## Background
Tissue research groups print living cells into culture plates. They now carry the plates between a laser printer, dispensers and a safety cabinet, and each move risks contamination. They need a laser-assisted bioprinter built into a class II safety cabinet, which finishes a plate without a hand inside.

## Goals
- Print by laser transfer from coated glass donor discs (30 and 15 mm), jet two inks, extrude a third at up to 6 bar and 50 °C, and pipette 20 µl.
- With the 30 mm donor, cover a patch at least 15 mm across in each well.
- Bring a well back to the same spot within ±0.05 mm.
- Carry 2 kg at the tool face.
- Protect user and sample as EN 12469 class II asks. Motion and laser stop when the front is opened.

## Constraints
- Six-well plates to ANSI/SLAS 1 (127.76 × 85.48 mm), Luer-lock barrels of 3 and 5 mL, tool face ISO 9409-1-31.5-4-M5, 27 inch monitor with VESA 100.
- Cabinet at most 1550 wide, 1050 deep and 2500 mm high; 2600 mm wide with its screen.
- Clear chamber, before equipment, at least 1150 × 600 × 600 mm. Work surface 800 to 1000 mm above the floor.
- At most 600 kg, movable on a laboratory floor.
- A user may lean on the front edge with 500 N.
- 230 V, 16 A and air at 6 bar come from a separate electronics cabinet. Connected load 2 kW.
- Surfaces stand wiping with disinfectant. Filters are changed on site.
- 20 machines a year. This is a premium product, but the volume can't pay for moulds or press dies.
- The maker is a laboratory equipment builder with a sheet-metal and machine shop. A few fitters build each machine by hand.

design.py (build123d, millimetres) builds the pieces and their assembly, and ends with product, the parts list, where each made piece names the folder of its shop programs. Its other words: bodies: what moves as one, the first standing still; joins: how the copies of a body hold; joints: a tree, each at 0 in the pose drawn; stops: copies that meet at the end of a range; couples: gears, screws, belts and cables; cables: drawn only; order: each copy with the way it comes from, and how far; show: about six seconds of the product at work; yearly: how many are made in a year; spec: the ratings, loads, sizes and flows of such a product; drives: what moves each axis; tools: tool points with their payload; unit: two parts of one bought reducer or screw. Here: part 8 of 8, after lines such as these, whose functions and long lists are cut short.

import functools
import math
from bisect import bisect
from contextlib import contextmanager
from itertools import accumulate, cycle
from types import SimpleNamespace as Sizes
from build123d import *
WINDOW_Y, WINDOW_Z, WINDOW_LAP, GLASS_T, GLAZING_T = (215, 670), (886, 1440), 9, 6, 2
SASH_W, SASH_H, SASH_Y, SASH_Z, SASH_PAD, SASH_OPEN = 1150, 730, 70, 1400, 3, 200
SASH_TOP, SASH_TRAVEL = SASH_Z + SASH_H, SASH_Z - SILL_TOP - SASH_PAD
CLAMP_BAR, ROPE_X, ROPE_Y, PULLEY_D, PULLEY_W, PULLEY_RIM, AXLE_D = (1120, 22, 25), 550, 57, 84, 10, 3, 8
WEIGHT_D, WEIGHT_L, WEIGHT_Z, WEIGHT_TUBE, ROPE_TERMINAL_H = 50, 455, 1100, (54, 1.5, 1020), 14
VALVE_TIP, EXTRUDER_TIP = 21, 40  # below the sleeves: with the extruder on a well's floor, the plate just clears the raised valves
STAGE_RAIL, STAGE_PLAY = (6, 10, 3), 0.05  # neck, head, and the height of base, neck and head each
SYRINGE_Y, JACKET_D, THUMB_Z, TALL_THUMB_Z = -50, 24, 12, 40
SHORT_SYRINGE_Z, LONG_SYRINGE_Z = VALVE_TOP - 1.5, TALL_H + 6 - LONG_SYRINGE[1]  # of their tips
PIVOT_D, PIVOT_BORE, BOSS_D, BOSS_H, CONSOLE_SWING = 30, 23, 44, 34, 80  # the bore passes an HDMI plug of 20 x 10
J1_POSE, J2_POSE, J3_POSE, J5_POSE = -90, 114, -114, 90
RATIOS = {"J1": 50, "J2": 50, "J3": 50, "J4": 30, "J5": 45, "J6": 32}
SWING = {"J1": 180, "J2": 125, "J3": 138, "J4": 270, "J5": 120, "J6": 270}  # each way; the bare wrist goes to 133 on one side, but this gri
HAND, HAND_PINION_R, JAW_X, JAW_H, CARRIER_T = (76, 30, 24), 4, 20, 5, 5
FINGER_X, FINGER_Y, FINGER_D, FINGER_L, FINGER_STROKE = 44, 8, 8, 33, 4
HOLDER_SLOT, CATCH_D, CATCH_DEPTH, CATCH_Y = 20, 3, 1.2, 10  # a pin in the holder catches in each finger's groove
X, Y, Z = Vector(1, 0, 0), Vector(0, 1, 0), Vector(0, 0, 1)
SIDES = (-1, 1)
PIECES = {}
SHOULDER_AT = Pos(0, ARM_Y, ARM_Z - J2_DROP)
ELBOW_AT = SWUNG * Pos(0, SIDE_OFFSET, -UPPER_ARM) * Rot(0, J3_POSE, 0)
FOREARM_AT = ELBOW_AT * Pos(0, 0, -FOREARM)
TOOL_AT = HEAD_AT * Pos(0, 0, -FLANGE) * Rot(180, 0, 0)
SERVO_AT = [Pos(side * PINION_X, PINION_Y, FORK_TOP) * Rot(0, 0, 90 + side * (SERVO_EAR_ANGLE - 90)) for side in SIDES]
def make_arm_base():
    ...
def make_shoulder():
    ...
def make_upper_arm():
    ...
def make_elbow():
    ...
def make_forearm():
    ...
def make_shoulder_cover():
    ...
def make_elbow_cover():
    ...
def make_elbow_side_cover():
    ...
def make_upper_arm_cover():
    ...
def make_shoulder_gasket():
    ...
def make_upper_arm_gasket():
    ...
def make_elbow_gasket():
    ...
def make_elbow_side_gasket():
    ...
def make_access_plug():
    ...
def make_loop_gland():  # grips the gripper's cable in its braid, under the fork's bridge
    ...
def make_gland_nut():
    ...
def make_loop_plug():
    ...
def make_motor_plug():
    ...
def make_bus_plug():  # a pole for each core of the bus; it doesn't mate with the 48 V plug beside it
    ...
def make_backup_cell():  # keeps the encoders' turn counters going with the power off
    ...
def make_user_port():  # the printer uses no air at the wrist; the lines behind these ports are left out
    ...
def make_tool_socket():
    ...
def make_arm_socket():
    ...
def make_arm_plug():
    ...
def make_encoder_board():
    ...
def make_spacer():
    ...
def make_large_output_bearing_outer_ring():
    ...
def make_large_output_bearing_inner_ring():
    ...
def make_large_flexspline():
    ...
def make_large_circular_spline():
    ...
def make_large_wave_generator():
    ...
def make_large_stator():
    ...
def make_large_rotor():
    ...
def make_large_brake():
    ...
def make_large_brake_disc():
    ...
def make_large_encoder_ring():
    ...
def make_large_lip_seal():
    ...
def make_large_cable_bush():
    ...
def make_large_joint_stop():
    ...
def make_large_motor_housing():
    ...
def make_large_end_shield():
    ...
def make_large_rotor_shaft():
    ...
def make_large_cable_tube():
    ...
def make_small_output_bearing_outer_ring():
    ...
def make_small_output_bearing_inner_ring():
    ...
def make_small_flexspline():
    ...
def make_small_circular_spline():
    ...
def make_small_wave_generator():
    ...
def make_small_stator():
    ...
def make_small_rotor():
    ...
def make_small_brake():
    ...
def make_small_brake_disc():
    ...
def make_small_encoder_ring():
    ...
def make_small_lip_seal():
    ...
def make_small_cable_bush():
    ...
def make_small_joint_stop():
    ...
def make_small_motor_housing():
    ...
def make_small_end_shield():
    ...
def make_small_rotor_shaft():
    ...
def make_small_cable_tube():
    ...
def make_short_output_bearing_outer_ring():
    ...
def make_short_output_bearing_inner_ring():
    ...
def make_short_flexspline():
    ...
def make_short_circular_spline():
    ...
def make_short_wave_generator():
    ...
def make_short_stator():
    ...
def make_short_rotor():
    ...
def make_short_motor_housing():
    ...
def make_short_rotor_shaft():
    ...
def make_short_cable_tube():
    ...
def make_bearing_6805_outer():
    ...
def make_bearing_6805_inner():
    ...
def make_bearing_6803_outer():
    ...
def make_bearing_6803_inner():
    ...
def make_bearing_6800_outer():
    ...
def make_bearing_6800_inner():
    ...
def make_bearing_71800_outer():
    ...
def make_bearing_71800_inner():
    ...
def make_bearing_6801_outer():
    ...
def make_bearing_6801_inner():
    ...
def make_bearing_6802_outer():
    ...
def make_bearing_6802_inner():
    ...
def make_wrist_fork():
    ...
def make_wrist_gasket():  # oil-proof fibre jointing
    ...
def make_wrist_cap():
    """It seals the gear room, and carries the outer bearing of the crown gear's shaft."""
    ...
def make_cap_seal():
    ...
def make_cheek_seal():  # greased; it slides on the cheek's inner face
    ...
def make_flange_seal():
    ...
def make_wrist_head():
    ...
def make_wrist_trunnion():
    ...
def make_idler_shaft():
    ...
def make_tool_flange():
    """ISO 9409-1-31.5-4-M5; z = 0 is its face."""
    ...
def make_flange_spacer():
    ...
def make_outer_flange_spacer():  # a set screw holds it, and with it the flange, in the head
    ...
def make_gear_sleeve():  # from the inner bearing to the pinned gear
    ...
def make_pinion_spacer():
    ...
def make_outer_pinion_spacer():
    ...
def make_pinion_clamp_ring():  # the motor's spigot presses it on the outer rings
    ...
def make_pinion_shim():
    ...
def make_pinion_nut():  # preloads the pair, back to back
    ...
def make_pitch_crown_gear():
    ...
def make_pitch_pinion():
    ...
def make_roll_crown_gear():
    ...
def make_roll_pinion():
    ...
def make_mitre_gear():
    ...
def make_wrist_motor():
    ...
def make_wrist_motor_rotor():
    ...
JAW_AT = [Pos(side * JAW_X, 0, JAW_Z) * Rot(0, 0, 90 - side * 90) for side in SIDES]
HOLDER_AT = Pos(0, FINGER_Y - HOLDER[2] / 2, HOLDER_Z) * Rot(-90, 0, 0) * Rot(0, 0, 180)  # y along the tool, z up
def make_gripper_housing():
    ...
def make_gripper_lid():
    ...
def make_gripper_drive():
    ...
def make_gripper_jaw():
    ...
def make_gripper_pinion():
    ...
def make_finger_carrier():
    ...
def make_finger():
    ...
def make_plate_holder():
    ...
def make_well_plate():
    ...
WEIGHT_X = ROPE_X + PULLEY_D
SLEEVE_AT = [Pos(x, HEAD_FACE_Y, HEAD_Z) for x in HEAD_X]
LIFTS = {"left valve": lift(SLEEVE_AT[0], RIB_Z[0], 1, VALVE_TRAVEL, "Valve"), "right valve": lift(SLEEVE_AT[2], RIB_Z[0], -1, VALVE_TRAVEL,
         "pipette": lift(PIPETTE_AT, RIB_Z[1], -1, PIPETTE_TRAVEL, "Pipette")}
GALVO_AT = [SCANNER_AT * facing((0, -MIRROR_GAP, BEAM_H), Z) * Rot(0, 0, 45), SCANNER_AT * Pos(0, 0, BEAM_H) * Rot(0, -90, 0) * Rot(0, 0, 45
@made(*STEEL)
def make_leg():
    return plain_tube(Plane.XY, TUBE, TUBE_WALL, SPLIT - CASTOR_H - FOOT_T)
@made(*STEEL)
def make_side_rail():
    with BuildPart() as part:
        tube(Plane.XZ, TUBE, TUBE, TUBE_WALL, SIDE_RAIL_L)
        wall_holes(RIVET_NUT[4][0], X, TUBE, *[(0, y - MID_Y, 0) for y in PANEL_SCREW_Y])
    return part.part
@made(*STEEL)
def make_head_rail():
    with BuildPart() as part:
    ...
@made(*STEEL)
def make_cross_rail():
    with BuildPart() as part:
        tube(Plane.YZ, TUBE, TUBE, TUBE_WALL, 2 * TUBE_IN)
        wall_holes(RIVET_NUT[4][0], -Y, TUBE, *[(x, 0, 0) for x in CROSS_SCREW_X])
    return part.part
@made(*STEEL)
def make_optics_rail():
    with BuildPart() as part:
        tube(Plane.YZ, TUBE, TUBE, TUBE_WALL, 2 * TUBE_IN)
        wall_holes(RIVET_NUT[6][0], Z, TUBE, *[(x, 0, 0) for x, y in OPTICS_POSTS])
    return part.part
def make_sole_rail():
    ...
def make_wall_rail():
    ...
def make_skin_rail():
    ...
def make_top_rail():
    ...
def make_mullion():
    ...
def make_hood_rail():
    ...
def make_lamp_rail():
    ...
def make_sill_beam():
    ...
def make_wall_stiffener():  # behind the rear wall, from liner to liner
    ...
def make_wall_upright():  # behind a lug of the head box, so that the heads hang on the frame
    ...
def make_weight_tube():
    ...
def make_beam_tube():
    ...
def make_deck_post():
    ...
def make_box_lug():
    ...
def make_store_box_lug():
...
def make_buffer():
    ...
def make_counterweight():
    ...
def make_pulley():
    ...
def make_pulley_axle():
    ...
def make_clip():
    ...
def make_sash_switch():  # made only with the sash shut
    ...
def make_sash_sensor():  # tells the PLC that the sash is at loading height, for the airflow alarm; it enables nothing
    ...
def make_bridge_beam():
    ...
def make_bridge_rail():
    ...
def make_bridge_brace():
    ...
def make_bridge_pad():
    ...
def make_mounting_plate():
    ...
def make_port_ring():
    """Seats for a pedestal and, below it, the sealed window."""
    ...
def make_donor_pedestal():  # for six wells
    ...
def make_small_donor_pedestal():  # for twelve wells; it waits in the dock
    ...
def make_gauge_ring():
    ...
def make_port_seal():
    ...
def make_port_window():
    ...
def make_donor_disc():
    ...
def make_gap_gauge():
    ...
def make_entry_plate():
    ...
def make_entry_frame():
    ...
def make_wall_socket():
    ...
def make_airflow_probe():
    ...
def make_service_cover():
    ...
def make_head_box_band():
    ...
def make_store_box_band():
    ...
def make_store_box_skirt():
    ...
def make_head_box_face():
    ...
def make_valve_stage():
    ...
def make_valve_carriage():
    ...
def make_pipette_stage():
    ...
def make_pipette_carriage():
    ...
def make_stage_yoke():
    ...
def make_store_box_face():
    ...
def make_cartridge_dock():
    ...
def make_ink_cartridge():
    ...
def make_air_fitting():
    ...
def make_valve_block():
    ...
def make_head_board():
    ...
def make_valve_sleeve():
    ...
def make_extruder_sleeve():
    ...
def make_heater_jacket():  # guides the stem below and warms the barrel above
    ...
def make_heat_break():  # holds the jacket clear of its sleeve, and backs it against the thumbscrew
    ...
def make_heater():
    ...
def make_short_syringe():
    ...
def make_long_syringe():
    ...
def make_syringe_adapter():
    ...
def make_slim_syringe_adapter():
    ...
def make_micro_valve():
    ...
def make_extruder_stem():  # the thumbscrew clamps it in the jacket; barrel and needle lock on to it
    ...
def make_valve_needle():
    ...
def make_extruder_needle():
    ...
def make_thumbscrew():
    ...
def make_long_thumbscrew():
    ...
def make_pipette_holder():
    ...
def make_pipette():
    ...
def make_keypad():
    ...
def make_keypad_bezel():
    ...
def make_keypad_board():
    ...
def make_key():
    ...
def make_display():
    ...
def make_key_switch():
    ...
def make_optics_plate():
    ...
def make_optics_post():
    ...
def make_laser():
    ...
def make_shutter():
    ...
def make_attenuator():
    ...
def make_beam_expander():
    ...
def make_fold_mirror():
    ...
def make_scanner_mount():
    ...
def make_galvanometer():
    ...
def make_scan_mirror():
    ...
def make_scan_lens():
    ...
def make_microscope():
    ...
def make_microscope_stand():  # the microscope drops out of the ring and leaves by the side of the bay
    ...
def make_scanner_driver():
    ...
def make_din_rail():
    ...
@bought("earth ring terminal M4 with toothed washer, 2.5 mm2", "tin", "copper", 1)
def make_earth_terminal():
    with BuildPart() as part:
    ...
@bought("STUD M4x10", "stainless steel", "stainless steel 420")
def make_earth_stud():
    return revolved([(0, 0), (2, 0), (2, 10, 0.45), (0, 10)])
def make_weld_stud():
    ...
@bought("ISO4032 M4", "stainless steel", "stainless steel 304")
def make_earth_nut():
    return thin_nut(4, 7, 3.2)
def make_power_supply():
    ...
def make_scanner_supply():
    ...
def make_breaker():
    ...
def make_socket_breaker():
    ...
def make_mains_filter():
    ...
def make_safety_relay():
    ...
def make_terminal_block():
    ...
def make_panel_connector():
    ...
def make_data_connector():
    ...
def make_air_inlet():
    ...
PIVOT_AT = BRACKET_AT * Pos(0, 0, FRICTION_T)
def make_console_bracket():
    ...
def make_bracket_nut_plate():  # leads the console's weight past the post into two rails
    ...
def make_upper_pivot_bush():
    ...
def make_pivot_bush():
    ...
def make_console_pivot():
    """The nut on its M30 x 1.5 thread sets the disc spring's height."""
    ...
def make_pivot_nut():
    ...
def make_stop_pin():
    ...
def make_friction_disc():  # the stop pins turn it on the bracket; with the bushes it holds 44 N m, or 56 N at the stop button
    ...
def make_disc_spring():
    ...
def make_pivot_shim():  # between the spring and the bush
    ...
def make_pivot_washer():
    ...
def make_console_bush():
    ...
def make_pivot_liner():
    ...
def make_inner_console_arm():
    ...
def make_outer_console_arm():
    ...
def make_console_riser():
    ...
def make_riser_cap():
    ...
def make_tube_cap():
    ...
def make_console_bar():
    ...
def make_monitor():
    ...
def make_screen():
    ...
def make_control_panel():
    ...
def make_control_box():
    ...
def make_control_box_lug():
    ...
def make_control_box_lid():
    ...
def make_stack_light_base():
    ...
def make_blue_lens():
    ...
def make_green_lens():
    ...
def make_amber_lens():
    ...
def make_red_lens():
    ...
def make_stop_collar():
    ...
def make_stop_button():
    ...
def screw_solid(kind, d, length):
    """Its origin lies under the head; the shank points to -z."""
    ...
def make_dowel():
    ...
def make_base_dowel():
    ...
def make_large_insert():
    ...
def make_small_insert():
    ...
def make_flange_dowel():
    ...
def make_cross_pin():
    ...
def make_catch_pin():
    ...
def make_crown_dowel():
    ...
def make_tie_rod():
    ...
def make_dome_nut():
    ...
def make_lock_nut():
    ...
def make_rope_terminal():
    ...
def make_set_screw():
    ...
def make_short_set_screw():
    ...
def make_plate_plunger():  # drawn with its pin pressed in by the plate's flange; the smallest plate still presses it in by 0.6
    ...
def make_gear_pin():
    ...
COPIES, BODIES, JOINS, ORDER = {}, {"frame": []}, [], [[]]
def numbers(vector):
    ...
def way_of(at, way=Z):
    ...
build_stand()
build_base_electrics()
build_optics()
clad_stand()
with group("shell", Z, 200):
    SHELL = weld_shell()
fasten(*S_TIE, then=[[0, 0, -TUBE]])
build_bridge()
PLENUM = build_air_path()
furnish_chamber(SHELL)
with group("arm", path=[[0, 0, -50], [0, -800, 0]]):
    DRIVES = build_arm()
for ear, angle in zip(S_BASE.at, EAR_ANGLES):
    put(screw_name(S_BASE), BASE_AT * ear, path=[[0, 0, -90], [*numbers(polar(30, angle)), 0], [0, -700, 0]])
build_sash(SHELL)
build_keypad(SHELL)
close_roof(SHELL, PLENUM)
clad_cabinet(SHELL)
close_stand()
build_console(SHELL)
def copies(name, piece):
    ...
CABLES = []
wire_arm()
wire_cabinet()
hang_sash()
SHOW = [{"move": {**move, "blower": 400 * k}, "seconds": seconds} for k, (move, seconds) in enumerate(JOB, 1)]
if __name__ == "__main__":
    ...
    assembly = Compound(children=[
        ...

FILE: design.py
        *copies("Large rivet nut", make_large_rivet_nut()),  # Large rivet nut
        *copies("Stand post", make_stand_post()),  # Stand post
        *copies("Stand corner", make_stand_corner()),  # Stand corner
        *copies("Castor", make_castor()),  # Castor
        *copies("Din rail", make_din_rail()),  # Din rail
        *copies("Breaker", make_breaker()),  # Breaker
        *copies("Mains filter", make_mains_filter()),  # Mains filter
        *copies("Power supply", make_power_supply()),  # Power supply
        *copies("Scanner supply", make_scanner_supply()),  # Scanner supply
        *copies("Safety relay", make_safety_relay()),  # Safety relay
        *copies("Terminal block", make_terminal_block()),  # Terminal block
        *copies("Socket breaker", make_socket_breaker()),  # Socket breaker
        *copies("Optics post", make_optics_post()),  # Optics post
        *copies("Optics plate", make_optics_plate()),  # Optics plate
        *copies("Laser", make_laser()),  # Laser
        *copies("Shutter", make_shutter()),  # Shutter
        *copies("Attenuator", make_attenuator()),  # Attenuator
        *copies("Beam expander", make_beam_expander()),  # Beam expander
        *copies("Fold mirror", make_fold_mirror()),  # Fold mirror
        *copies("Microscope stand", make_microscope_stand()),  # Microscope stand
        *copies("Scanner driver", make_scanner_driver()),  # Scanner driver
        *copies("Scanner mount", make_scanner_mount()),  # Scanner mount
        *copies("Galvanometer", make_galvanometer()),  # Galvanometer
        *copies("Scan mirror", make_scan_mirror()),  # Scan mirror
        *copies("Set screw", make_set_screw()),  # Set screw
        *copies("Scan lens", make_scan_lens()),  # Scan lens
        *copies("Base wall", make_base_wall()),  # Base wall
        *copies("Weld stud", make_weld_stud()),  # Weld stud
        *copies("Inner panel", make_inner_panel()),  # Inner panel
        *copies("Drain pan", make_drain_pan()),  # Drain pan
        *copies("Sole rail", make_sole_rail()),  # Sole rail
        *copies("Drain valve", make_drain_valve()),  # Drain valve
        *copies("Pan dam", make_pan_dam()),  # Pan dam
        *copies("Deck post", make_deck_post()),  # Deck post
        *copies("Beam tube", make_beam_tube()),  # Beam tube
        *copies("Liner side", make_liner_side()),  # Liner side
        *copies("Rear wall", make_rear_wall()),  # Rear wall
        *copies("Wall stiffener", make_wall_stiffener()),  # Wall stiffener
        *copies("Wall upright", make_wall_upright()),  # Wall upright
        *copies("Box lug", make_box_lug()),  # Box lug
        *copies("Cable clip", make_cable_clip()),  # Cable clip
        *copies("Store box lug", make_store_box_lug()),  # Store box lug
        *copies("Deck strip", make_deck_strip()),  # Deck strip
        *copies("Strip rib", make_strip_rib()),  # Strip rib
        *copies("Skin rail", make_skin_rail()),  # Skin rail
        *copies("Wall rail", make_wall_rail()),  # Wall rail
        *copies("Top rail", make_top_rail()),  # Top rail
        *copies("Mullion", make_mullion()),  # Mullion
        *copies("Back", make_back()),  # Back
        *copies("Blind clinch nut", make_blind_clinch_nut()),  # Blind clinch nut
        *copies("Front wall", make_front_wall()),  # Front wall
        *copies("Roof ledge", make_roof_ledge()),  # Roof ledge
        *copies("Weight tube", make_weight_tube()),  # Weight tube
        *copies("Pulley axle", make_pulley_axle()),  # Pulley axle
        *copies("Right post", make_right_post()),  # Right post
        *copies("Bracket nut plate", make_bracket_nut_plate()),  # Bracket nut plate
        *copies("Left post", make_left_post()),  # Left post
        *copies("Sill beam", make_sill_beam()),  # Sill beam
        *copies("Lamp rail", make_lamp_rail()),  # Lamp rail
        *copies("Hood rail", make_hood_rail()),  # Hood rail
        *copies("Mounting plate", make_mounting_plate()),  # Mounting plate
        *copies("Bridge beam", make_bridge_beam()),  # Bridge beam
        *copies("Bridge rail", make_bridge_rail()),  # Bridge rail
        *copies("Bridge brace", make_bridge_brace()),  # Bridge brace
        *copies("Bridge pad", make_bridge_pad()),  # Bridge pad
        *copies("Base dowel", make_base_dowel()),  # Base dowel
        *copies("Wall shim", make_wall_shim()),  # Wall shim
        *copies("Large washer", make_large_washer()),  # Large washer
        *copies("Ceiling", make_ceiling()),  # Ceiling
        *copies("Filter rail", make_filter_rail()),  # Filter rail
        *copies("Left ceiling rail", make_left_ceiling_rail()),  # Left ceiling rail
        *copies("Right ceiling rail", make_right_ceiling_rail()),  # Right ceiling rail
        *copies("Ceiling seal", make_ceiling_seal()),  # Ceiling seal
        *copies("Diffuser", make_diffuser()),  # Diffuser
        *copies("Sealing washer", make_sealing_washer()),  # Sealing washer
        *copies("Supply filter", make_supply_filter()),  # Supply filter
        *copies("Plenum", make_plenum()),  # Plenum
        *copies("Plenum side", make_plenum_side()),  # Plenum side
        *copies("Large clinch nut", make_large_clinch_nut()),  # Large clinch nut
        *copies("Blower gland", make_blower_gland()),  # Blower gland
        *copies("Blower cradle", make_blower_cradle()),  # Blower cradle
        *copies("Blower motor", make_blower_motor()),  # Blower motor
        *copies("Impeller", make_impeller()),  # Impeller
        *copies("Tie rod", make_tie_rod()),  # Tie rod
        *copies("Dome nut", make_dome_nut()),  # Dome nut
        *copies("Small gland", make_small_gland()),  # Small gland
        *copies("Large gland", make_large_gland()),  # Large gland
        *copies("Medium gland", make_medium_gland()),  # Medium gland
        *copies("Airflow probe", make_airflow_probe()),  # Airflow probe
        *copies("Port ring", make_port_ring()),  # Port ring
        *copies("Port seal", make_port_seal()),  # Port seal
        *copies("Port window", make_port_window()),  # Port window
        *copies("Gauge ring", make_gauge_ring()),  # Gauge ring
        *copies("Gap gauge", make_gap_gauge()),  # Gap gauge

        *copies("Deck plate", make_deck_plate()),  # Deck plate
        *copies("Plate rib", make_plate_rib()),  # Plate rib
        *copies("Deck tray", make_deck_tray()),  # Deck tray
        *copies("Tray rib", make_tray_rib()),  # Tray rib
        *copies("Donor pedestal", make_donor_pedestal()),  # Donor pedestal
        *copies("Donor disc", make_donor_disc()),  # Donor disc
        *copies("Entry plate", make_entry_plate()),  # Entry plate
        *copies("Medium clinch nut", make_medium_clinch_nut()),  # Medium clinch nut
        *copies("Entry frame", make_entry_frame()),  # Entry frame
        *copies("Wall socket", make_wall_socket()),  # Wall socket
        *copies("Valve block", make_valve_block()),  # Valve block
        *copies("Service cover", make_service_cover()),  # Service cover
        *copies("Spacer", make_spacer()),  # Spacer
        *copies("Head board", make_head_board()),  # Head board
        *copies("Head box face", make_head_box_face()),  # Head box face
        *copies("Head box band", make_head_box_band()),  # Head box band
        *copies("Grommet", make_grommet()),  # Grommet
        *copies("Valve stage", make_valve_stage()),  # Valve stage
        *copies("Valve carriage", make_valve_carriage()),  # Valve carriage
        *copies("Stage yoke", make_stage_yoke()),  # Stage yoke
        *copies("Pipette stage", make_pipette_stage()),  # Pipette stage
        *copies("Pipette carriage", make_pipette_carriage()),  # Pipette carriage
        *copies("Valve sleeve", make_valve_sleeve()),  # Valve sleeve
        *copies("Large insert", make_large_insert()),  # Large insert
        *copies("Micro valve", make_micro_valve()),  # Micro valve
        *copies("Short syringe", make_short_syringe()),  # Short syringe
        *copies("Valve needle", make_valve_needle()),  # Valve needle
        *copies("Syringe adapter", make_syringe_adapter()),  # Syringe adapter
        *copies("Thumbscrew", make_thumbscrew()),  # Thumbscrew
        *copies("Air fitting", make_air_fitting()),  # Air fitting
        *copies("Extruder sleeve", make_extruder_sleeve()),  # Extruder sleeve
        *copies("Heater jacket", make_heater_jacket()),  # Heater jacket
        *copies("Heater", make_heater()),  # Heater
        *copies("Heat break", make_heat_break()),  # Heat break
        *copies("Extruder stem", make_extruder_stem()),  # Extruder stem
        *copies("Long syringe", make_long_syringe()),  # Long syringe
        *copies("Extruder needle", make_extruder_needle()),  # Extruder needle
        *copies("Slim syringe adapter", make_slim_syringe_adapter()),  # Slim syringe adapter
        *copies("Long thumbscrew", make_long_thumbscrew()),  # Long thumbscrew
        *copies("Pipette holder", make_pipette_holder()),  # Pipette holder
        *copies("Pipette", make_pipette()),  # Pipette
        *copies("Store box skirt", make_store_box_skirt()),  # Store box skirt
        *copies("Store box face", make_store_box_face()),  # Store box face
        *copies("Store box band", make_store_box_band()),  # Store box band
        *copies("Cartridge dock", make_cartridge_dock()),  # Cartridge dock
        *copies("Ink cartridge", make_ink_cartridge()),  # Ink cartridge
        *copies("Small donor pedestal", make_small_donor_pedestal()),  # Small donor pedestal
        *copies("Arm base", make_arm_base()),  # Arm base
        *copies("Large output bearing outer ring", make_large_output_bearing_outer_ring()),  # Large output bearing outer ring
        *copies("Large circular spline", make_large_circular_spline()),  # Large circular spline
        *copies("Large output bearing inner ring", make_large_output_bearing_inner_ring()),  # Large output bearing inner ring
        *copies("Large flexspline", make_large_flexspline()),  # Large flexspline
        *copies("Large wave generator", make_large_wave_generator()),  # Large wave generator
        *copies("Large motor housing", make_large_motor_housing()),  # Large motor housing
        *copies("Bearing 6805 outer", make_bearing_6805_outer()),  # Bearing 6805 outer
        *copies("Bearing 6805 inner", make_bearing_6805_inner()),  # Bearing 6805 inner
        *copies("Large stator", make_large_stator()),  # Large stator
        *copies("Large rotor shaft", make_large_rotor_shaft()),  # Large rotor shaft
        *copies("Large rotor", make_large_rotor()),  # Large rotor
        *copies("Large end shield", make_large_end_shield()),  # Large end shield
        *copies("Large brake", make_large_brake()),  # Large brake
        *copies("Large brake disc", make_large_brake_disc()),  # Large brake disc
        *copies("Large encoder ring", make_large_encoder_ring()),  # Large encoder ring
        *copies("Encoder board", make_encoder_board()),  # Encoder board
        *copies("Large cable tube", make_large_cable_tube()),  # Large cable tube
        *copies("Dowel", make_dowel()),  # Dowel
        *copies("Backup cell", make_backup_cell()),  # Backup cell
        *copies("Shoulder", make_shoulder()),  # Shoulder
        *copies("Large cable bush", make_large_cable_bush()),  # Large cable bush
        *copies("Large lip seal", make_large_lip_seal()),  # Large lip seal
        *copies("Access plug", make_access_plug()),  # Access plug
        *copies("Large joint stop", make_large_joint_stop()),  # Large joint stop
        *copies("Upper arm", make_upper_arm()),  # Upper arm
        *copies("Small cable bush", make_small_cable_bush()),  # Small cable bush
        *copies("Small lip seal", make_small_lip_seal()),  # Small lip seal
        *copies("Elbow", make_elbow()),  # Elbow
        *copies("Short output bearing outer ring", make_short_output_bearing_outer_ring()),  # Short output bearing outer ring
        *copies("Short circular spline", make_short_circular_spline()),  # Short circular spline
        *copies("Short output bearing inner ring", make_short_output_bearing_inner_ring()),  # Short output bearing inner ring
        *copies("Short flexspline", make_short_flexspline()),  # Short flexspline
        *copies("Short wave generator", make_short_wave_generator()),  # Short wave generator
        *copies("Short motor housing", make_short_motor_housing()),  # Short motor housing
        *copies("Bearing 6803 outer", make_bearing_6803_outer()),  # Bearing 6803 outer
        *copies("Bearing 6803 inner", make_bearing_6803_inner()),  # Bearing 6803 inner
        *copies("Short stator", make_short_stator()),  # Short stator
        *copies("Short rotor shaft", make_short_rotor_shaft()),  # Short rotor shaft
        *copies("Short rotor", make_short_rotor()),  # Short rotor
        *copies("Small end shield", make_small_end_shield()),  # Small end shield
        *copies("Small brake", make_small_brake()),  # Small brake
        *copies("Small brake disc", make_small_brake_disc()),  # Small brake disc
        *copies("Small encoder ring", make_small_encoder_ring()),  # Small encoder ring
        *copies("Short cable tube", make_short_cable_tube()),  # Short cable tube
        *copies("Small output bearing outer ring", make_small_output_bearing_outer_ring()),  # Small output bearing outer ring
        *copies("Small circular spline", make_small_circular_spline()),  # Small circular spline
        *copies("Small output bearing inner ring", make_small_output_bearing_inner_ring()),  # Small output bearing inner ring
        *copies("Small flexspline", make_small_flexspline()),  # Small flexspline
        *copies("Small wave generator", make_small_wave_generator()),  # Small wave generator
        *copies("Small motor housing", make_small_motor_housing()),  # Small motor housing
        *copies("Small stator", make_small_stator()),  # Small stator
        *copies("Small rotor shaft", make_small_rotor_shaft()),  # Small rotor shaft
        *copies("Small rotor", make_small_rotor()),  # Small rotor
        *copies("Small cable tube", make_small_cable_tube()),  # Small cable tube
        *copies("Small joint stop", make_small_joint_stop()),  # Small joint stop
        *copies("Elbow side gasket", make_elbow_side_gasket()),  # Elbow side gasket
        *copies("Elbow side cover", make_elbow_side_cover()),  # Elbow side cover
        *copies("Forearm", make_forearm()),  # Forearm
        *copies("User port", make_user_port()),  # User port
        *copies("Tool socket", make_tool_socket()),  # Tool socket
        *copies("Motor plug", make_motor_plug()),  # Motor plug
        *copies("Bus plug", make_bus_plug()),  # Bus plug
        *copies("Wrist fork", make_wrist_fork()),  # Wrist fork
        *copies("Loop gland", make_loop_gland()),  # Loop gland
        *copies("Gland nut", make_gland_nut()),  # Gland nut
        *copies("Bearing 6801 outer", make_bearing_6801_outer()),  # Bearing 6801 outer
        *copies("Bearing 6801 inner", make_bearing_6801_inner()),  # Bearing 6801 inner
        *copies("Wrist head", make_wrist_head()),  # Wrist head
        *copies("Cheek seal", make_cheek_seal()),  # Cheek seal
        *copies("Tool flange", make_tool_flange()),  # Tool flange
        *copies("Flange seal", make_flange_seal()),  # Flange seal
        *copies("Bearing 6802 outer", make_bearing_6802_outer()),  # Bearing 6802 outer
        *copies("Bearing 6802 inner", make_bearing_6802_inner()),  # Bearing 6802 inner
        *copies("Flange spacer", make_flange_spacer()),  # Flange spacer
        *copies("Outer flange spacer", make_outer_flange_spacer()),  # Outer flange spacer
        *copies("Gear sleeve", make_gear_sleeve()),  # Gear sleeve
        *copies("Mitre gear", make_mitre_gear()),  # Mitre gear
        *copies("Gear pin", make_gear_pin()),  # Gear pin
        *copies("Short set screw", make_short_set_screw()),  # Short set screw
        *copies("Wrist trunnion", make_wrist_trunnion()),  # Wrist trunnion
        *copies("Crown dowel", make_crown_dowel()),  # Crown dowel
        *copies("Cross pin", make_cross_pin()),  # Cross pin
        *copies("Idler shaft", make_idler_shaft()),  # Idler shaft
        *copies("Pitch crown gear", make_pitch_crown_gear()),  # Pitch crown gear
        *copies("Wrist cap", make_wrist_cap()),  # Wrist cap
        *copies("Cap seal", make_cap_seal()),  # Cap seal
        *copies("Bearing 6800 outer", make_bearing_6800_outer()),  # Bearing 6800 outer
        *copies("Bearing 6800 inner", make_bearing_6800_inner()),  # Bearing 6800 inner
        *copies("Pitch pinion", make_pitch_pinion()),  # Pitch pinion
        *copies("Pinion shim", make_pinion_shim()),  # Pinion shim
        *copies("Bearing 71800 outer", make_bearing_71800_outer()),  # Bearing 71800 outer
        *copies("Bearing 71800 inner", make_bearing_71800_inner()),  # Bearing 71800 inner
        *copies("Pinion spacer", make_pinion_spacer()),  # Pinion spacer
        *copies("Outer pinion spacer", make_outer_pinion_spacer()),  # Outer pinion spacer
        *copies("Pinion nut", make_pinion_nut()),  # Pinion nut
        *copies("Pinion clamp ring", make_pinion_clamp_ring()),  # Pinion clamp ring
        *copies("Wrist motor", make_wrist_motor()),  # Wrist motor
        *copies("Wrist motor rotor", make_wrist_motor_rotor()),  # Wrist motor rotor
        *copies("Roll crown gear", make_roll_crown_gear()),  # Roll crown gear
        *copies("Roll pinion", make_roll_pinion()),  # Roll pinion
        *copies("Wrist gasket", make_wrist_gasket()),  # Wrist gasket
        *copies("Shoulder gasket", make_shoulder_gasket()),  # Shoulder gasket
        *copies("Shoulder cover", make_shoulder_cover()),  # Shoulder cover
        *copies("Upper arm gasket", make_upper_arm_gasket()),  # Upper arm gasket
        *copies("Upper arm cover", make_upper_arm_cover()),  # Upper arm cover
        *copies("Elbow gasket", make_elbow_gasket()),  # Elbow gasket
        *copies("Elbow cover", make_elbow_cover()),  # Elbow cover
        *copies("Arm socket", make_arm_socket()),  # Arm socket
        *copies("Arm plug", make_arm_plug()),  # Arm plug
        *copies("Flange dowel", make_flange_dowel()),  # Flange dowel
        *copies("Gripper housing", make_gripper_housing()),  # Gripper housing
        *copies("Loop plug", make_loop_plug()),  # Loop plug
        *copies("Gripper drive", make_gripper_drive()),  # Gripper drive
        *copies("Gripper pinion", make_gripper_pinion()),  # Gripper pinion
        *copies("Gripper jaw", make_gripper_jaw()),  # Gripper jaw
        *copies("Finger carrier", make_finger_carrier()),  # Finger carrier
        *copies("Finger", make_finger()),  # Finger
        *copies("Gripper lid", make_gripper_lid()),  # Gripper lid
        *copies("Plate holder", make_plate_holder()),  # Plate holder
        *copies("Well plate", make_well_plate()),  # Well plate
        *copies("Plate plunger", make_plate_plunger()),  # Plate plunger
        *copies("Catch pin", make_catch_pin()),  # Catch pin
        *copies("Sash guide", make_sash_guide()),  # Sash guide
        *copies("Sash switch", make_sash_switch()),  # Sash switch
        *copies("Sash sensor", make_sash_sensor()),  # Sash sensor
        *copies("Sash wiper", make_sash_wiper()),  # Sash wiper
        *copies("Sash", make_sash()),  # Sash
        *copies("Sash bar", make_sash_bar()),  # Sash bar
        *copies("Glass bush", make_glass_bush()),  # Glass bush
        *copies("Glass washer", make_glass_washer()),  # Glass washer
        *copies("Sash pull", make_sash_pull()),  # Sash pull
        *copies("Rope terminal", make_rope_terminal()),  # Rope terminal
        *copies("Buffer", make_buffer()),  # Buffer
        *copies("Counterweight", make_counterweight()),  # Counterweight
        *copies("Pulley", make_pulley()),  # Pulley
        *copies("Clip", make_clip()),  # Clip
        *copies("Sash magnet", make_sash_magnet()),  # Sash magnet
        *copies("Keypad", make_keypad()),  # Keypad
        *copies("Small insert", make_small_insert()),  # Small insert
        *copies("Display", make_display()),  # Display
        *copies("Key switch", make_key_switch()),  # Key switch
        *copies("Keypad board", make_keypad_board()),  # Keypad board
        *copies("Key", make_key()),  # Key
        *copies("Keypad bezel", make_keypad_bezel()),  # Keypad bezel
        *copies("Roof", make_roof()),  # Roof
        *copies("Damper", make_damper()),  # Damper
        *copies("Damper blade", make_damper_blade()),  # Damper blade
        *copies("Lock nut", make_lock_nut()),  # Lock nut
        *copies("Exhaust filter", make_exhaust_filter()),  # Exhaust filter
        *copies("Lid gasket", make_lid_gasket()),  # Lid gasket
        *copies("Exhaust lid", make_exhaust_lid()),  # Exhaust lid
        *copies("Exhaust collar", make_exhaust_collar()),  # Exhaust collar
        *copies("Hatch gasket", make_hatch_gasket()),  # Hatch gasket
        *copies("Filter hatch", make_filter_hatch()),  # Filter hatch
        *copies("Glazing gasket", make_glazing_gasket()),  # Glazing gasket
        *copies("Side window", make_side_window()),  # Side window
        *copies("Window panel", make_window_panel()),  # Window panel
        *copies("Blue panel", make_blue_panel()),  # Blue panel
        *copies("Latch", make_latch()),  # Latch
        *copies("Lamp", make_lamp()),  # Lamp
        *copies("Hood", make_hood()),  # Hood
        *copies("Sill", make_sill()),  # Sill
        *copies("Sill button", make_sill_button()),  # Sill button
        *copies("Button nut", make_button_nut()),  # Button nut
        *copies("Sash pad", make_sash_pad()),  # Sash pad
        *copies("Microscope", make_microscope()),  # Microscope
        *copies("Stand panel", make_stand_panel()),  # Stand panel
        *copies("Rear panel", make_rear_panel()),  # Rear panel
        *copies("Air inlet", make_air_inlet()),  # Air inlet
        *copies("Inlet nut", make_inlet_nut()),  # Inlet nut
        *copies("Panel connector", make_panel_connector()),  # Panel connector
        *copies("Data connector", make_data_connector()),  # Data connector
        *copies("Console bracket", make_console_bracket()),  # Console bracket
        *copies("Upper pivot bush", make_upper_pivot_bush()),  # Upper pivot bush
        *copies("Pivot bush", make_pivot_bush()),  # Pivot bush
        *copies("Console bush", make_console_bush()),  # Console bush
        *copies("Friction disc", make_friction_disc()),  # Friction disc
        *copies("Console pivot", make_console_pivot()),  # Console pivot
        *copies("Inner console arm", make_inner_console_arm()),  # Inner console arm
        *copies("Console riser", make_console_riser()),  # Console riser
        *copies("Outer console arm", make_outer_console_arm()),  # Outer console arm
        *copies("Console bar", make_console_bar()),  # Console bar
        *copies("Tube cap", make_tube_cap()),  # Tube cap
        *copies("Riser cap", make_riser_cap()),  # Riser cap
        *copies("Stop pin", make_stop_pin()),  # Stop pin
        *copies("Pivot shim", make_pivot_shim()),  # Pivot shim
        *copies("Disc spring", make_disc_spring()),  # Disc spring
        *copies("Pivot washer", make_pivot_washer()),  # Pivot washer
        *copies("Pivot nut", make_pivot_nut()),  # Pivot nut
        *copies("Pivot liner", make_pivot_liner()),  # Pivot liner
        *copies("Monitor", make_monitor()),  # Monitor
        *copies("Screen", make_screen()),  # Screen
        *copies("Control panel", make_control_panel()),  # Control panel
        *copies("Control box lid", make_control_box_lid()),  # Control box lid
        *copies("Control box lug", make_control_box_lug()),  # Control box lug
        *copies("Stack light base", make_stack_light_base()),  # Stack light base
        *copies("Blue lens", make_blue_lens()),  # Blue lens
        *copies("Green lens", make_green_lens()),  # Green lens
        *copies("Amber lens", make_amber_lens()),  # Amber lens
        *copies("Red lens", make_red_lens()),  # Red lens
        *copies("Stop collar", make_stop_collar()),  # Stop collar
        *copies("Stop button", make_stop_button()),  # Stop button
        *copies("Control box", make_control_box()),  # Control box
        *copies("Button screw M2.5x8", screw_solid("Button", 2.5, 8)),  # Button screw M2.5x8
        *copies("Button screw M3x6", screw_solid("Button", 3, 6)),  # Button screw M3x6
        *copies("Button screw M3x8", screw_solid("Button", 3, 8)),  # Button screw M3x8
        *copies("Button screw M3x10", screw_solid("Button", 3, 10)),  # Button screw M3x10
        *copies("Button screw M4x8", screw_solid("Button", 4, 8)),  # Button screw M4x8
        *copies("Button screw M4x10", screw_solid("Button", 4, 10)),  # Button screw M4x10
        *copies("Button screw M4x12", screw_solid("Button", 4, 12)),  # Button screw M4x12
        *copies("Button screw M4x16", screw_solid("Button", 4, 16)),  # Button screw M4x16
        *copies("Button screw M6x12", screw_solid("Button", 6, 12)),  # Button screw M6x12
        *copies("Button screw M6x20", screw_solid("Button", 6, 20)),  # Button screw M6x20
        *copies("Cap screw M2.5x6", screw_solid("Cap", 2.5, 6)),  # Cap screw M2.5x6
        *copies("Cap screw M2.5x12", screw_solid("Cap", 2.5, 12)),  # Cap screw M2.5x12
        *copies("Cap screw M3x6", screw_solid("Cap", 3, 6)),  # Cap screw M3x6
        *copies("Cap screw M3x8", screw_solid("Cap", 3, 8)),  # Cap screw M3x8
        *copies("Cap screw M3x10", screw_solid("Cap", 3, 10)),  # Cap screw M3x10
        *copies("Cap screw M3x12", screw_solid("Cap", 3, 12)),  # Cap screw M3x12
        *copies("Cap screw M3x16", screw_solid("Cap", 3, 16)),  # Cap screw M3x16
        *copies("Cap screw M3x20", screw_solid("Cap", 3, 20)),  # Cap screw M3x20
        *copies("Cap screw M3x35", screw_solid("Cap", 3, 35)),  # Cap screw M3x35
        *copies("Cap screw M3x40", screw_solid("Cap", 3, 40)),  # Cap screw M3x40
        *copies("Cap screw M4x6", screw_solid("Cap", 4, 6)),  # Cap screw M4x6
        *copies("Cap screw M4x10", screw_solid("Cap", 4, 10)),  # Cap screw M4x10
        *copies("Cap screw M4x12", screw_solid("Cap", 4, 12)),  # Cap screw M4x12
        *copies("Cap screw M4x16", screw_solid("Cap", 4, 16)),  # Cap screw M4x16
        *copies("Cap screw M4x20", screw_solid("Cap", 4, 20)),  # Cap screw M4x20
        *copies("Cap screw M4x25", screw_solid("Cap", 4, 25)),  # Cap screw M4x25
        *copies("Cap screw M4x70", screw_solid("Cap", 4, 70)),  # Cap screw M4x70
        *copies("Cap screw M5x12", screw_solid("Cap", 5, 12)),  # Cap screw M5x12
        *copies("Cap screw M6x10", screw_solid("Cap", 6, 10)),  # Cap screw M6x10
        *copies("Cap screw M6x12", screw_solid("Cap", 6, 12)),  # Cap screw M6x12
        *copies("Cap screw M6x16", screw_solid("Cap", 6, 16)),  # Cap screw M6x16
        *copies("Cap screw M6x20", screw_solid("Cap", 6, 20)),  # Cap screw M6x20
        *copies("Cap screw M6x25", screw_solid("Cap", 6, 25)),  # Cap screw M6x25
        *copies("Cap screw M6x45", screw_solid("Cap", 6, 45)),  # Cap screw M6x45
        *copies("Cap screw M8x35", screw_solid("Cap", 8, 35)),  # Cap screw M8x35
    ])


def hinge(name, on, moves, at, axis, **more):
    return {"name": name, "type": "hinge", "on": on, "moves": moves, "at": numbers(at.position), "axis": numbers(axis), **more}


def slide(name, on, moves, at, axis, **more):
    return {**hinge(name, on, moves, at, axis, **more), "type": "slide"}


def limits(joint, pose=0):
    return [-SWING[joint] - pose, SWING[joint] - pose]


STAGES = {"left valve": ["Valve stage-1", "Valve carriage-1"], "right valve": ["Valve stage-2", "Valve carriage-2"], "pipette": ["Pipette stage-1", "Pipette carriage-1"]}
INK_AT = (SLEEVE_AT[1] * Pos(0, SYRINGE_Y, 0)).position

product = {
    "name": "Laser-assisted bioprinter with a six-axis arm",
    "yearly": 20,

    "pieces": PIECES,
    "bodies": BODIES,
    "joins": JOINS,
    # The controller keeps the arm well inside these ranges in this chamber. J2 and J3, which fall with the brakes off, have buffered stops just beyond them.
    # J1 makes a whole turn and its weight doesn't move it; the controller alone limits it
    "joints": [
        hinge("J1", "frame", "shoulder", SHOULDER_AT, Z, range=limits("J1", J1_POSE)),
        hinge("J2", "shoulder", "upper arm", SHOULDER_AT, Y, range=limits("J2", J2_POSE)),
        hinge("J3", "upper arm", "elbow", ELBOW_AT, Y, range=limits("J3", J3_POSE)),
        hinge("J4", "elbow", "forearm", FOREARM_AT, Z, range=limits("J4")),
        hinge("J5", "forearm", "wrist", FOREARM_AT, -X, range=limits("J5", J5_POSE)),
        hinge("J6", "wrist", "flange", TOOL_AT, way_of(TOOL_AT), range=limits("J6")),
        *[hinge(f"{joint} rotor", drive.body, f"{joint} rotor", drive.at, drive.inward) for joint, drive in DRIVES.items()],
        hinge("J6 idler", "wrist", "idler", FOREARM_AT, X),
        *[hinge(f"{joint} rotor", "forearm", f"{joint} rotor", FOREARM_AT * at, Z) for joint, at in zip(("J5", "J6"), SERVO_AT)],
        slide("grip", "flange", "right finger", TOOL_AT * JAW_AT[1], X, range=[0, FINGER_STROKE]),
        slide("left grip", "flange", "left finger", TOOL_AT * JAW_AT[0], -X, range=[0, FINGER_STROKE]),
        hinge("grip pinion", "flange", "grip pinion", TOOL_AT, way_of(TOOL_AT)),
        slide("plate", "flange", "plate", TOOL_AT * HOLDER_AT, way_of(TOOL_AT), range=[0, HOLDER_SLOT + 2], comes_out=True, after={"grip": FINGER_STROKE}, holds_by=["Finger-2", "Catch pin-1"]),
        *[hinge(f"scan {axis}", "frame", f"{axis} mirror", at, way_of(at), range=[-10, 10]) for axis, at in zip("xy", GALVO_AT)],
        hinge("blower", "frame", "impeller", BLOWER_AT, Z),
        hinge("damper", "frame", "damper", BLADE_AT, X, range=[0, 90]),
        *[slide(name, "frame", name, head.stage * Pos(0, 2.5 * STAGE_RAIL[2], 0), Z, range=[-head.travel, 0]) for name, head in LIFTS.items()],
        slide("sash", "frame", "sash", Pos(0, SASH_Y + GLASS_T / 2, SASH_Z), Z, range=[-SASH_TRAVEL, 0], holds_by=["Sash wiper-1", "Sash-1"]),
        *[slide(f"{name} weight", "frame", f"{name} weight", Pos(s * WEIGHT_X, ROPE_Y, WEIGHT_Z), Z, range=[0, SASH_TRAVEL]) for name, s in zip(("left", "right"), SIDES)],
        *[hinge(f"{name} pulley", "frame", f"{name} pulley", at, Y * s) for name, s, at in zip(("left", "right"), SIDES, AXLE_AT)],
        # The console swings as one; its arm's elbow and the screen's swivel and tilt are welded solid
        hinge("console", "frame", "console", PIVOT_AT, Z, range=[-CONSOLE_SWING, 0], holds_by=["Friction disc-1", "Console bracket-1"]),
    ],
    "stops": [
        {"joint": "sash", "at": -SASH_TRAVEL, "between": ["Sash-1", "Sash pad-1"]},
        {"joint": "sash", "at": 0, "between": ["Sash-1", "Buffer-1"]},
        *[{"joint": "console", "at": end, "between": ["Stop pin-1", "Console bracket-1"]} for end in (-CONSOLE_SWING, 0)],
        *[{"joint": name, "at": end, "between": pair} for name, pair in STAGES.items() for end in (-LIFTS[name].travel, 0)],
    ],
    # The hypoid and mitre gears are bought as lapped pairs and set in the wrist, with no case of their own
    "couples": [
        *[{"follows": f"{joint} rotor", "drive": joint, "ratio": -RATIOS[joint], "between": [drive.wave, drive.flex], "unit": True} for joint, drive in DRIVES.items()],
        {"follows": "J5 rotor", "drive": "J5", "ratio": RATIOS["J5"], "between": ["Pitch pinion-1", "Pitch crown gear-1"], "unit": True},
        {"follows": "J6 idler", "drive": "J6", "ratio": -1, "between": ["Mitre gear-2", "Mitre gear-1"], "unit": True},
        {"follows": "J6 rotor", "drive": "J6 idler", "ratio": RATIOS["J6"], "between": ["Roll pinion-1", "Roll crown gear-1"], "unit": True},
        {"follows": "grip pinion", "drive": "grip", "ratio": -round(math.degrees(1 / HAND_PINION_R), 3), "between": ["Gripper pinion-1", "Gripper jaw-2"], "unit": True},
        {"follows": "left grip", "drive": "grip pinion", "ratio": -round(math.radians(HAND_PINION_R), 5), "between": ["Gripper jaw-1", "Gripper pinion-1"], "unit": True},
        *[{"follows": f"{name} weight", "drive": "sash", "ratio": -1, "cable": True} for name in ("left", "right")],
    ],
    # Torque at the joint: the motor's, times the ratio, times 0.75 (strain wave) or 0.7 (hypoid), and no more than the reducer's own rating.
    # The gripper and the stages have no brake: their worm and screws lock themselves
    "drives": [
        *[{"joint": joint, "by": [DRIVES[joint].stator, DRIVES[joint].rotor], "rated": rated, "peak": peak, "speed": speed, "brake": True}
          for joint, rated, peak, speed in (("J1", 45, 90, 555), ("J2", 45, 90, 475), ("J3", 18, 40, 585), ("J4", 5.7, 10, 1035))],
        {"joint": "J5", "by": ["Wrist motor-1", "Wrist motor rotor-1"], "rated": 3.4, "peak": 8, "speed": 1135, "brake": True},
        {"joint": "J6", "by": ["Wrist motor-2", "Wrist motor rotor-2"], "rated": 2.2, "peak": 5, "speed": 1575, "brake": True, "with": "J5"},
        {"joint": "grip", "by": ["Gripper drive-1", "Gripper jaw-2"], "rated": 40, "peak": 40, "speed": 30, "brake": True},
        *[{"joint": f"scan {axis}", "by": [f"Galvanometer-{k}", f"Scan mirror-{k}"], "rated": 0.006, "peak": 0.018, "speed": 5000} for k, axis in ((1, "x"), (2, "y"))],
        {"joint": "blower", "by": ["Blower motor-1", "Impeller-1"], "rated": 1.2, "peak": 1.8, "speed": 12000},
        {"joint": "damper", "by": ["Damper-1", "Damper blade-1"], "rated": 4, "peak": 4, "speed": 90},
        *[{"joint": name, "by": pair, "rated": 10, "peak": 20, "speed": 80, "brake": True} for name, pair in STAGES.items()],
    ],
    "tools": [{"on": "Tool flange-1", "at": numbers(TOOL_AT.position), "payload_kg": 2}],
    # Rails, from the electronics cabinet through the connectors of the rear panel:
    #   230 V 16 A, in two branches. Breaker (10 A, 30 mA trip) and filter: blower (1.6 A) and the two supplies (3 A). Socket breaker (6 A, 10 mA trip): the chamber's socket alone.
    #     Earth goes from the terminal block to the studs in floor, pan, base wall and rear panel, and to the arm.
    #   +24 V 20 A, each branch fused: laser (4 A), scanner driver (3 A), monitor (1.7 A), lamps (1 A), head board (0.7 A), valve block with stages and pipette (1.1 A, through the safety relay), damper (0.7 A), and 1.5 A for
    #     shutter, attenuator, camera, gauge, probe, keypad and stack light. -24 V 5 A: scanner driver (3 A).
    #   320 V, 6 A peak: J1 to J4 motors, from the arm controller's drivers. 48 V, 8 A peak: the J5 and J6 motors, which have their own drivers. All by the conduit.
    # One six-core bus reaches the encoder boards of J1 to J4, the wrist's motors and the gripper: RS-485; 24 V, at most 0.4 A, for boards and logic, which stays on in a stop;
    #   24 V, at most 1 A, through the safety relay, for the gripper's motor and the six brakes, released in turn and held at half voltage; and 3.6 V from the backup cell in the arm's base, on which the encoders count the rotors' turns with the power off. Each board switches its brake.
    # The head board switches the two micro-valves and the heater, and reads the heater's thermistor; the regulators take their set points from it, and hand its bus and their own 24 V on to the stages and the pipette.
    #   One head is lowered at a time. The PLC opens the damper as the sash is shut, and starts no job before its end switch says so; it falls shut with the blower off.
    # The stop button and the sash switch lie in series in both channels of the safety relay: arm and laser run only with the sash shut. The relay drops the 320 V, the 48 V,
    #   the supply of the brakes and the gripper's motor, the shutter and the valve block's 24 V, so that stages and pipette stand still and the syringes are vented; the blower and the heater run on. The sash sensor goes to an ordinary input of the PLC.
    # The monitor has its video (HDMI) and touch (USB) from the data connector, and its 24 V from the terminal block. The stack light has five cores from the PLC's outputs, the stop button four to the relay.
    "cables": CABLES,
    "order": ORDER[0],
    "show": SHOW,
    "spec": {"grams": 455000, "volts": 230, "watts": 2000, "hot": {"Heater-1": 60}, "mates": [["Console bar-1", "VESA 100"]],
             "flows": [{"of": "ink", "bar": 6, "in": numbers(INK_AT + Z * (LONG_SYRINGE_Z + 30)), "out": numbers(INK_AT + Z * (1 - EXTRUDER_TIP)), "bore": 0.25}]},
}
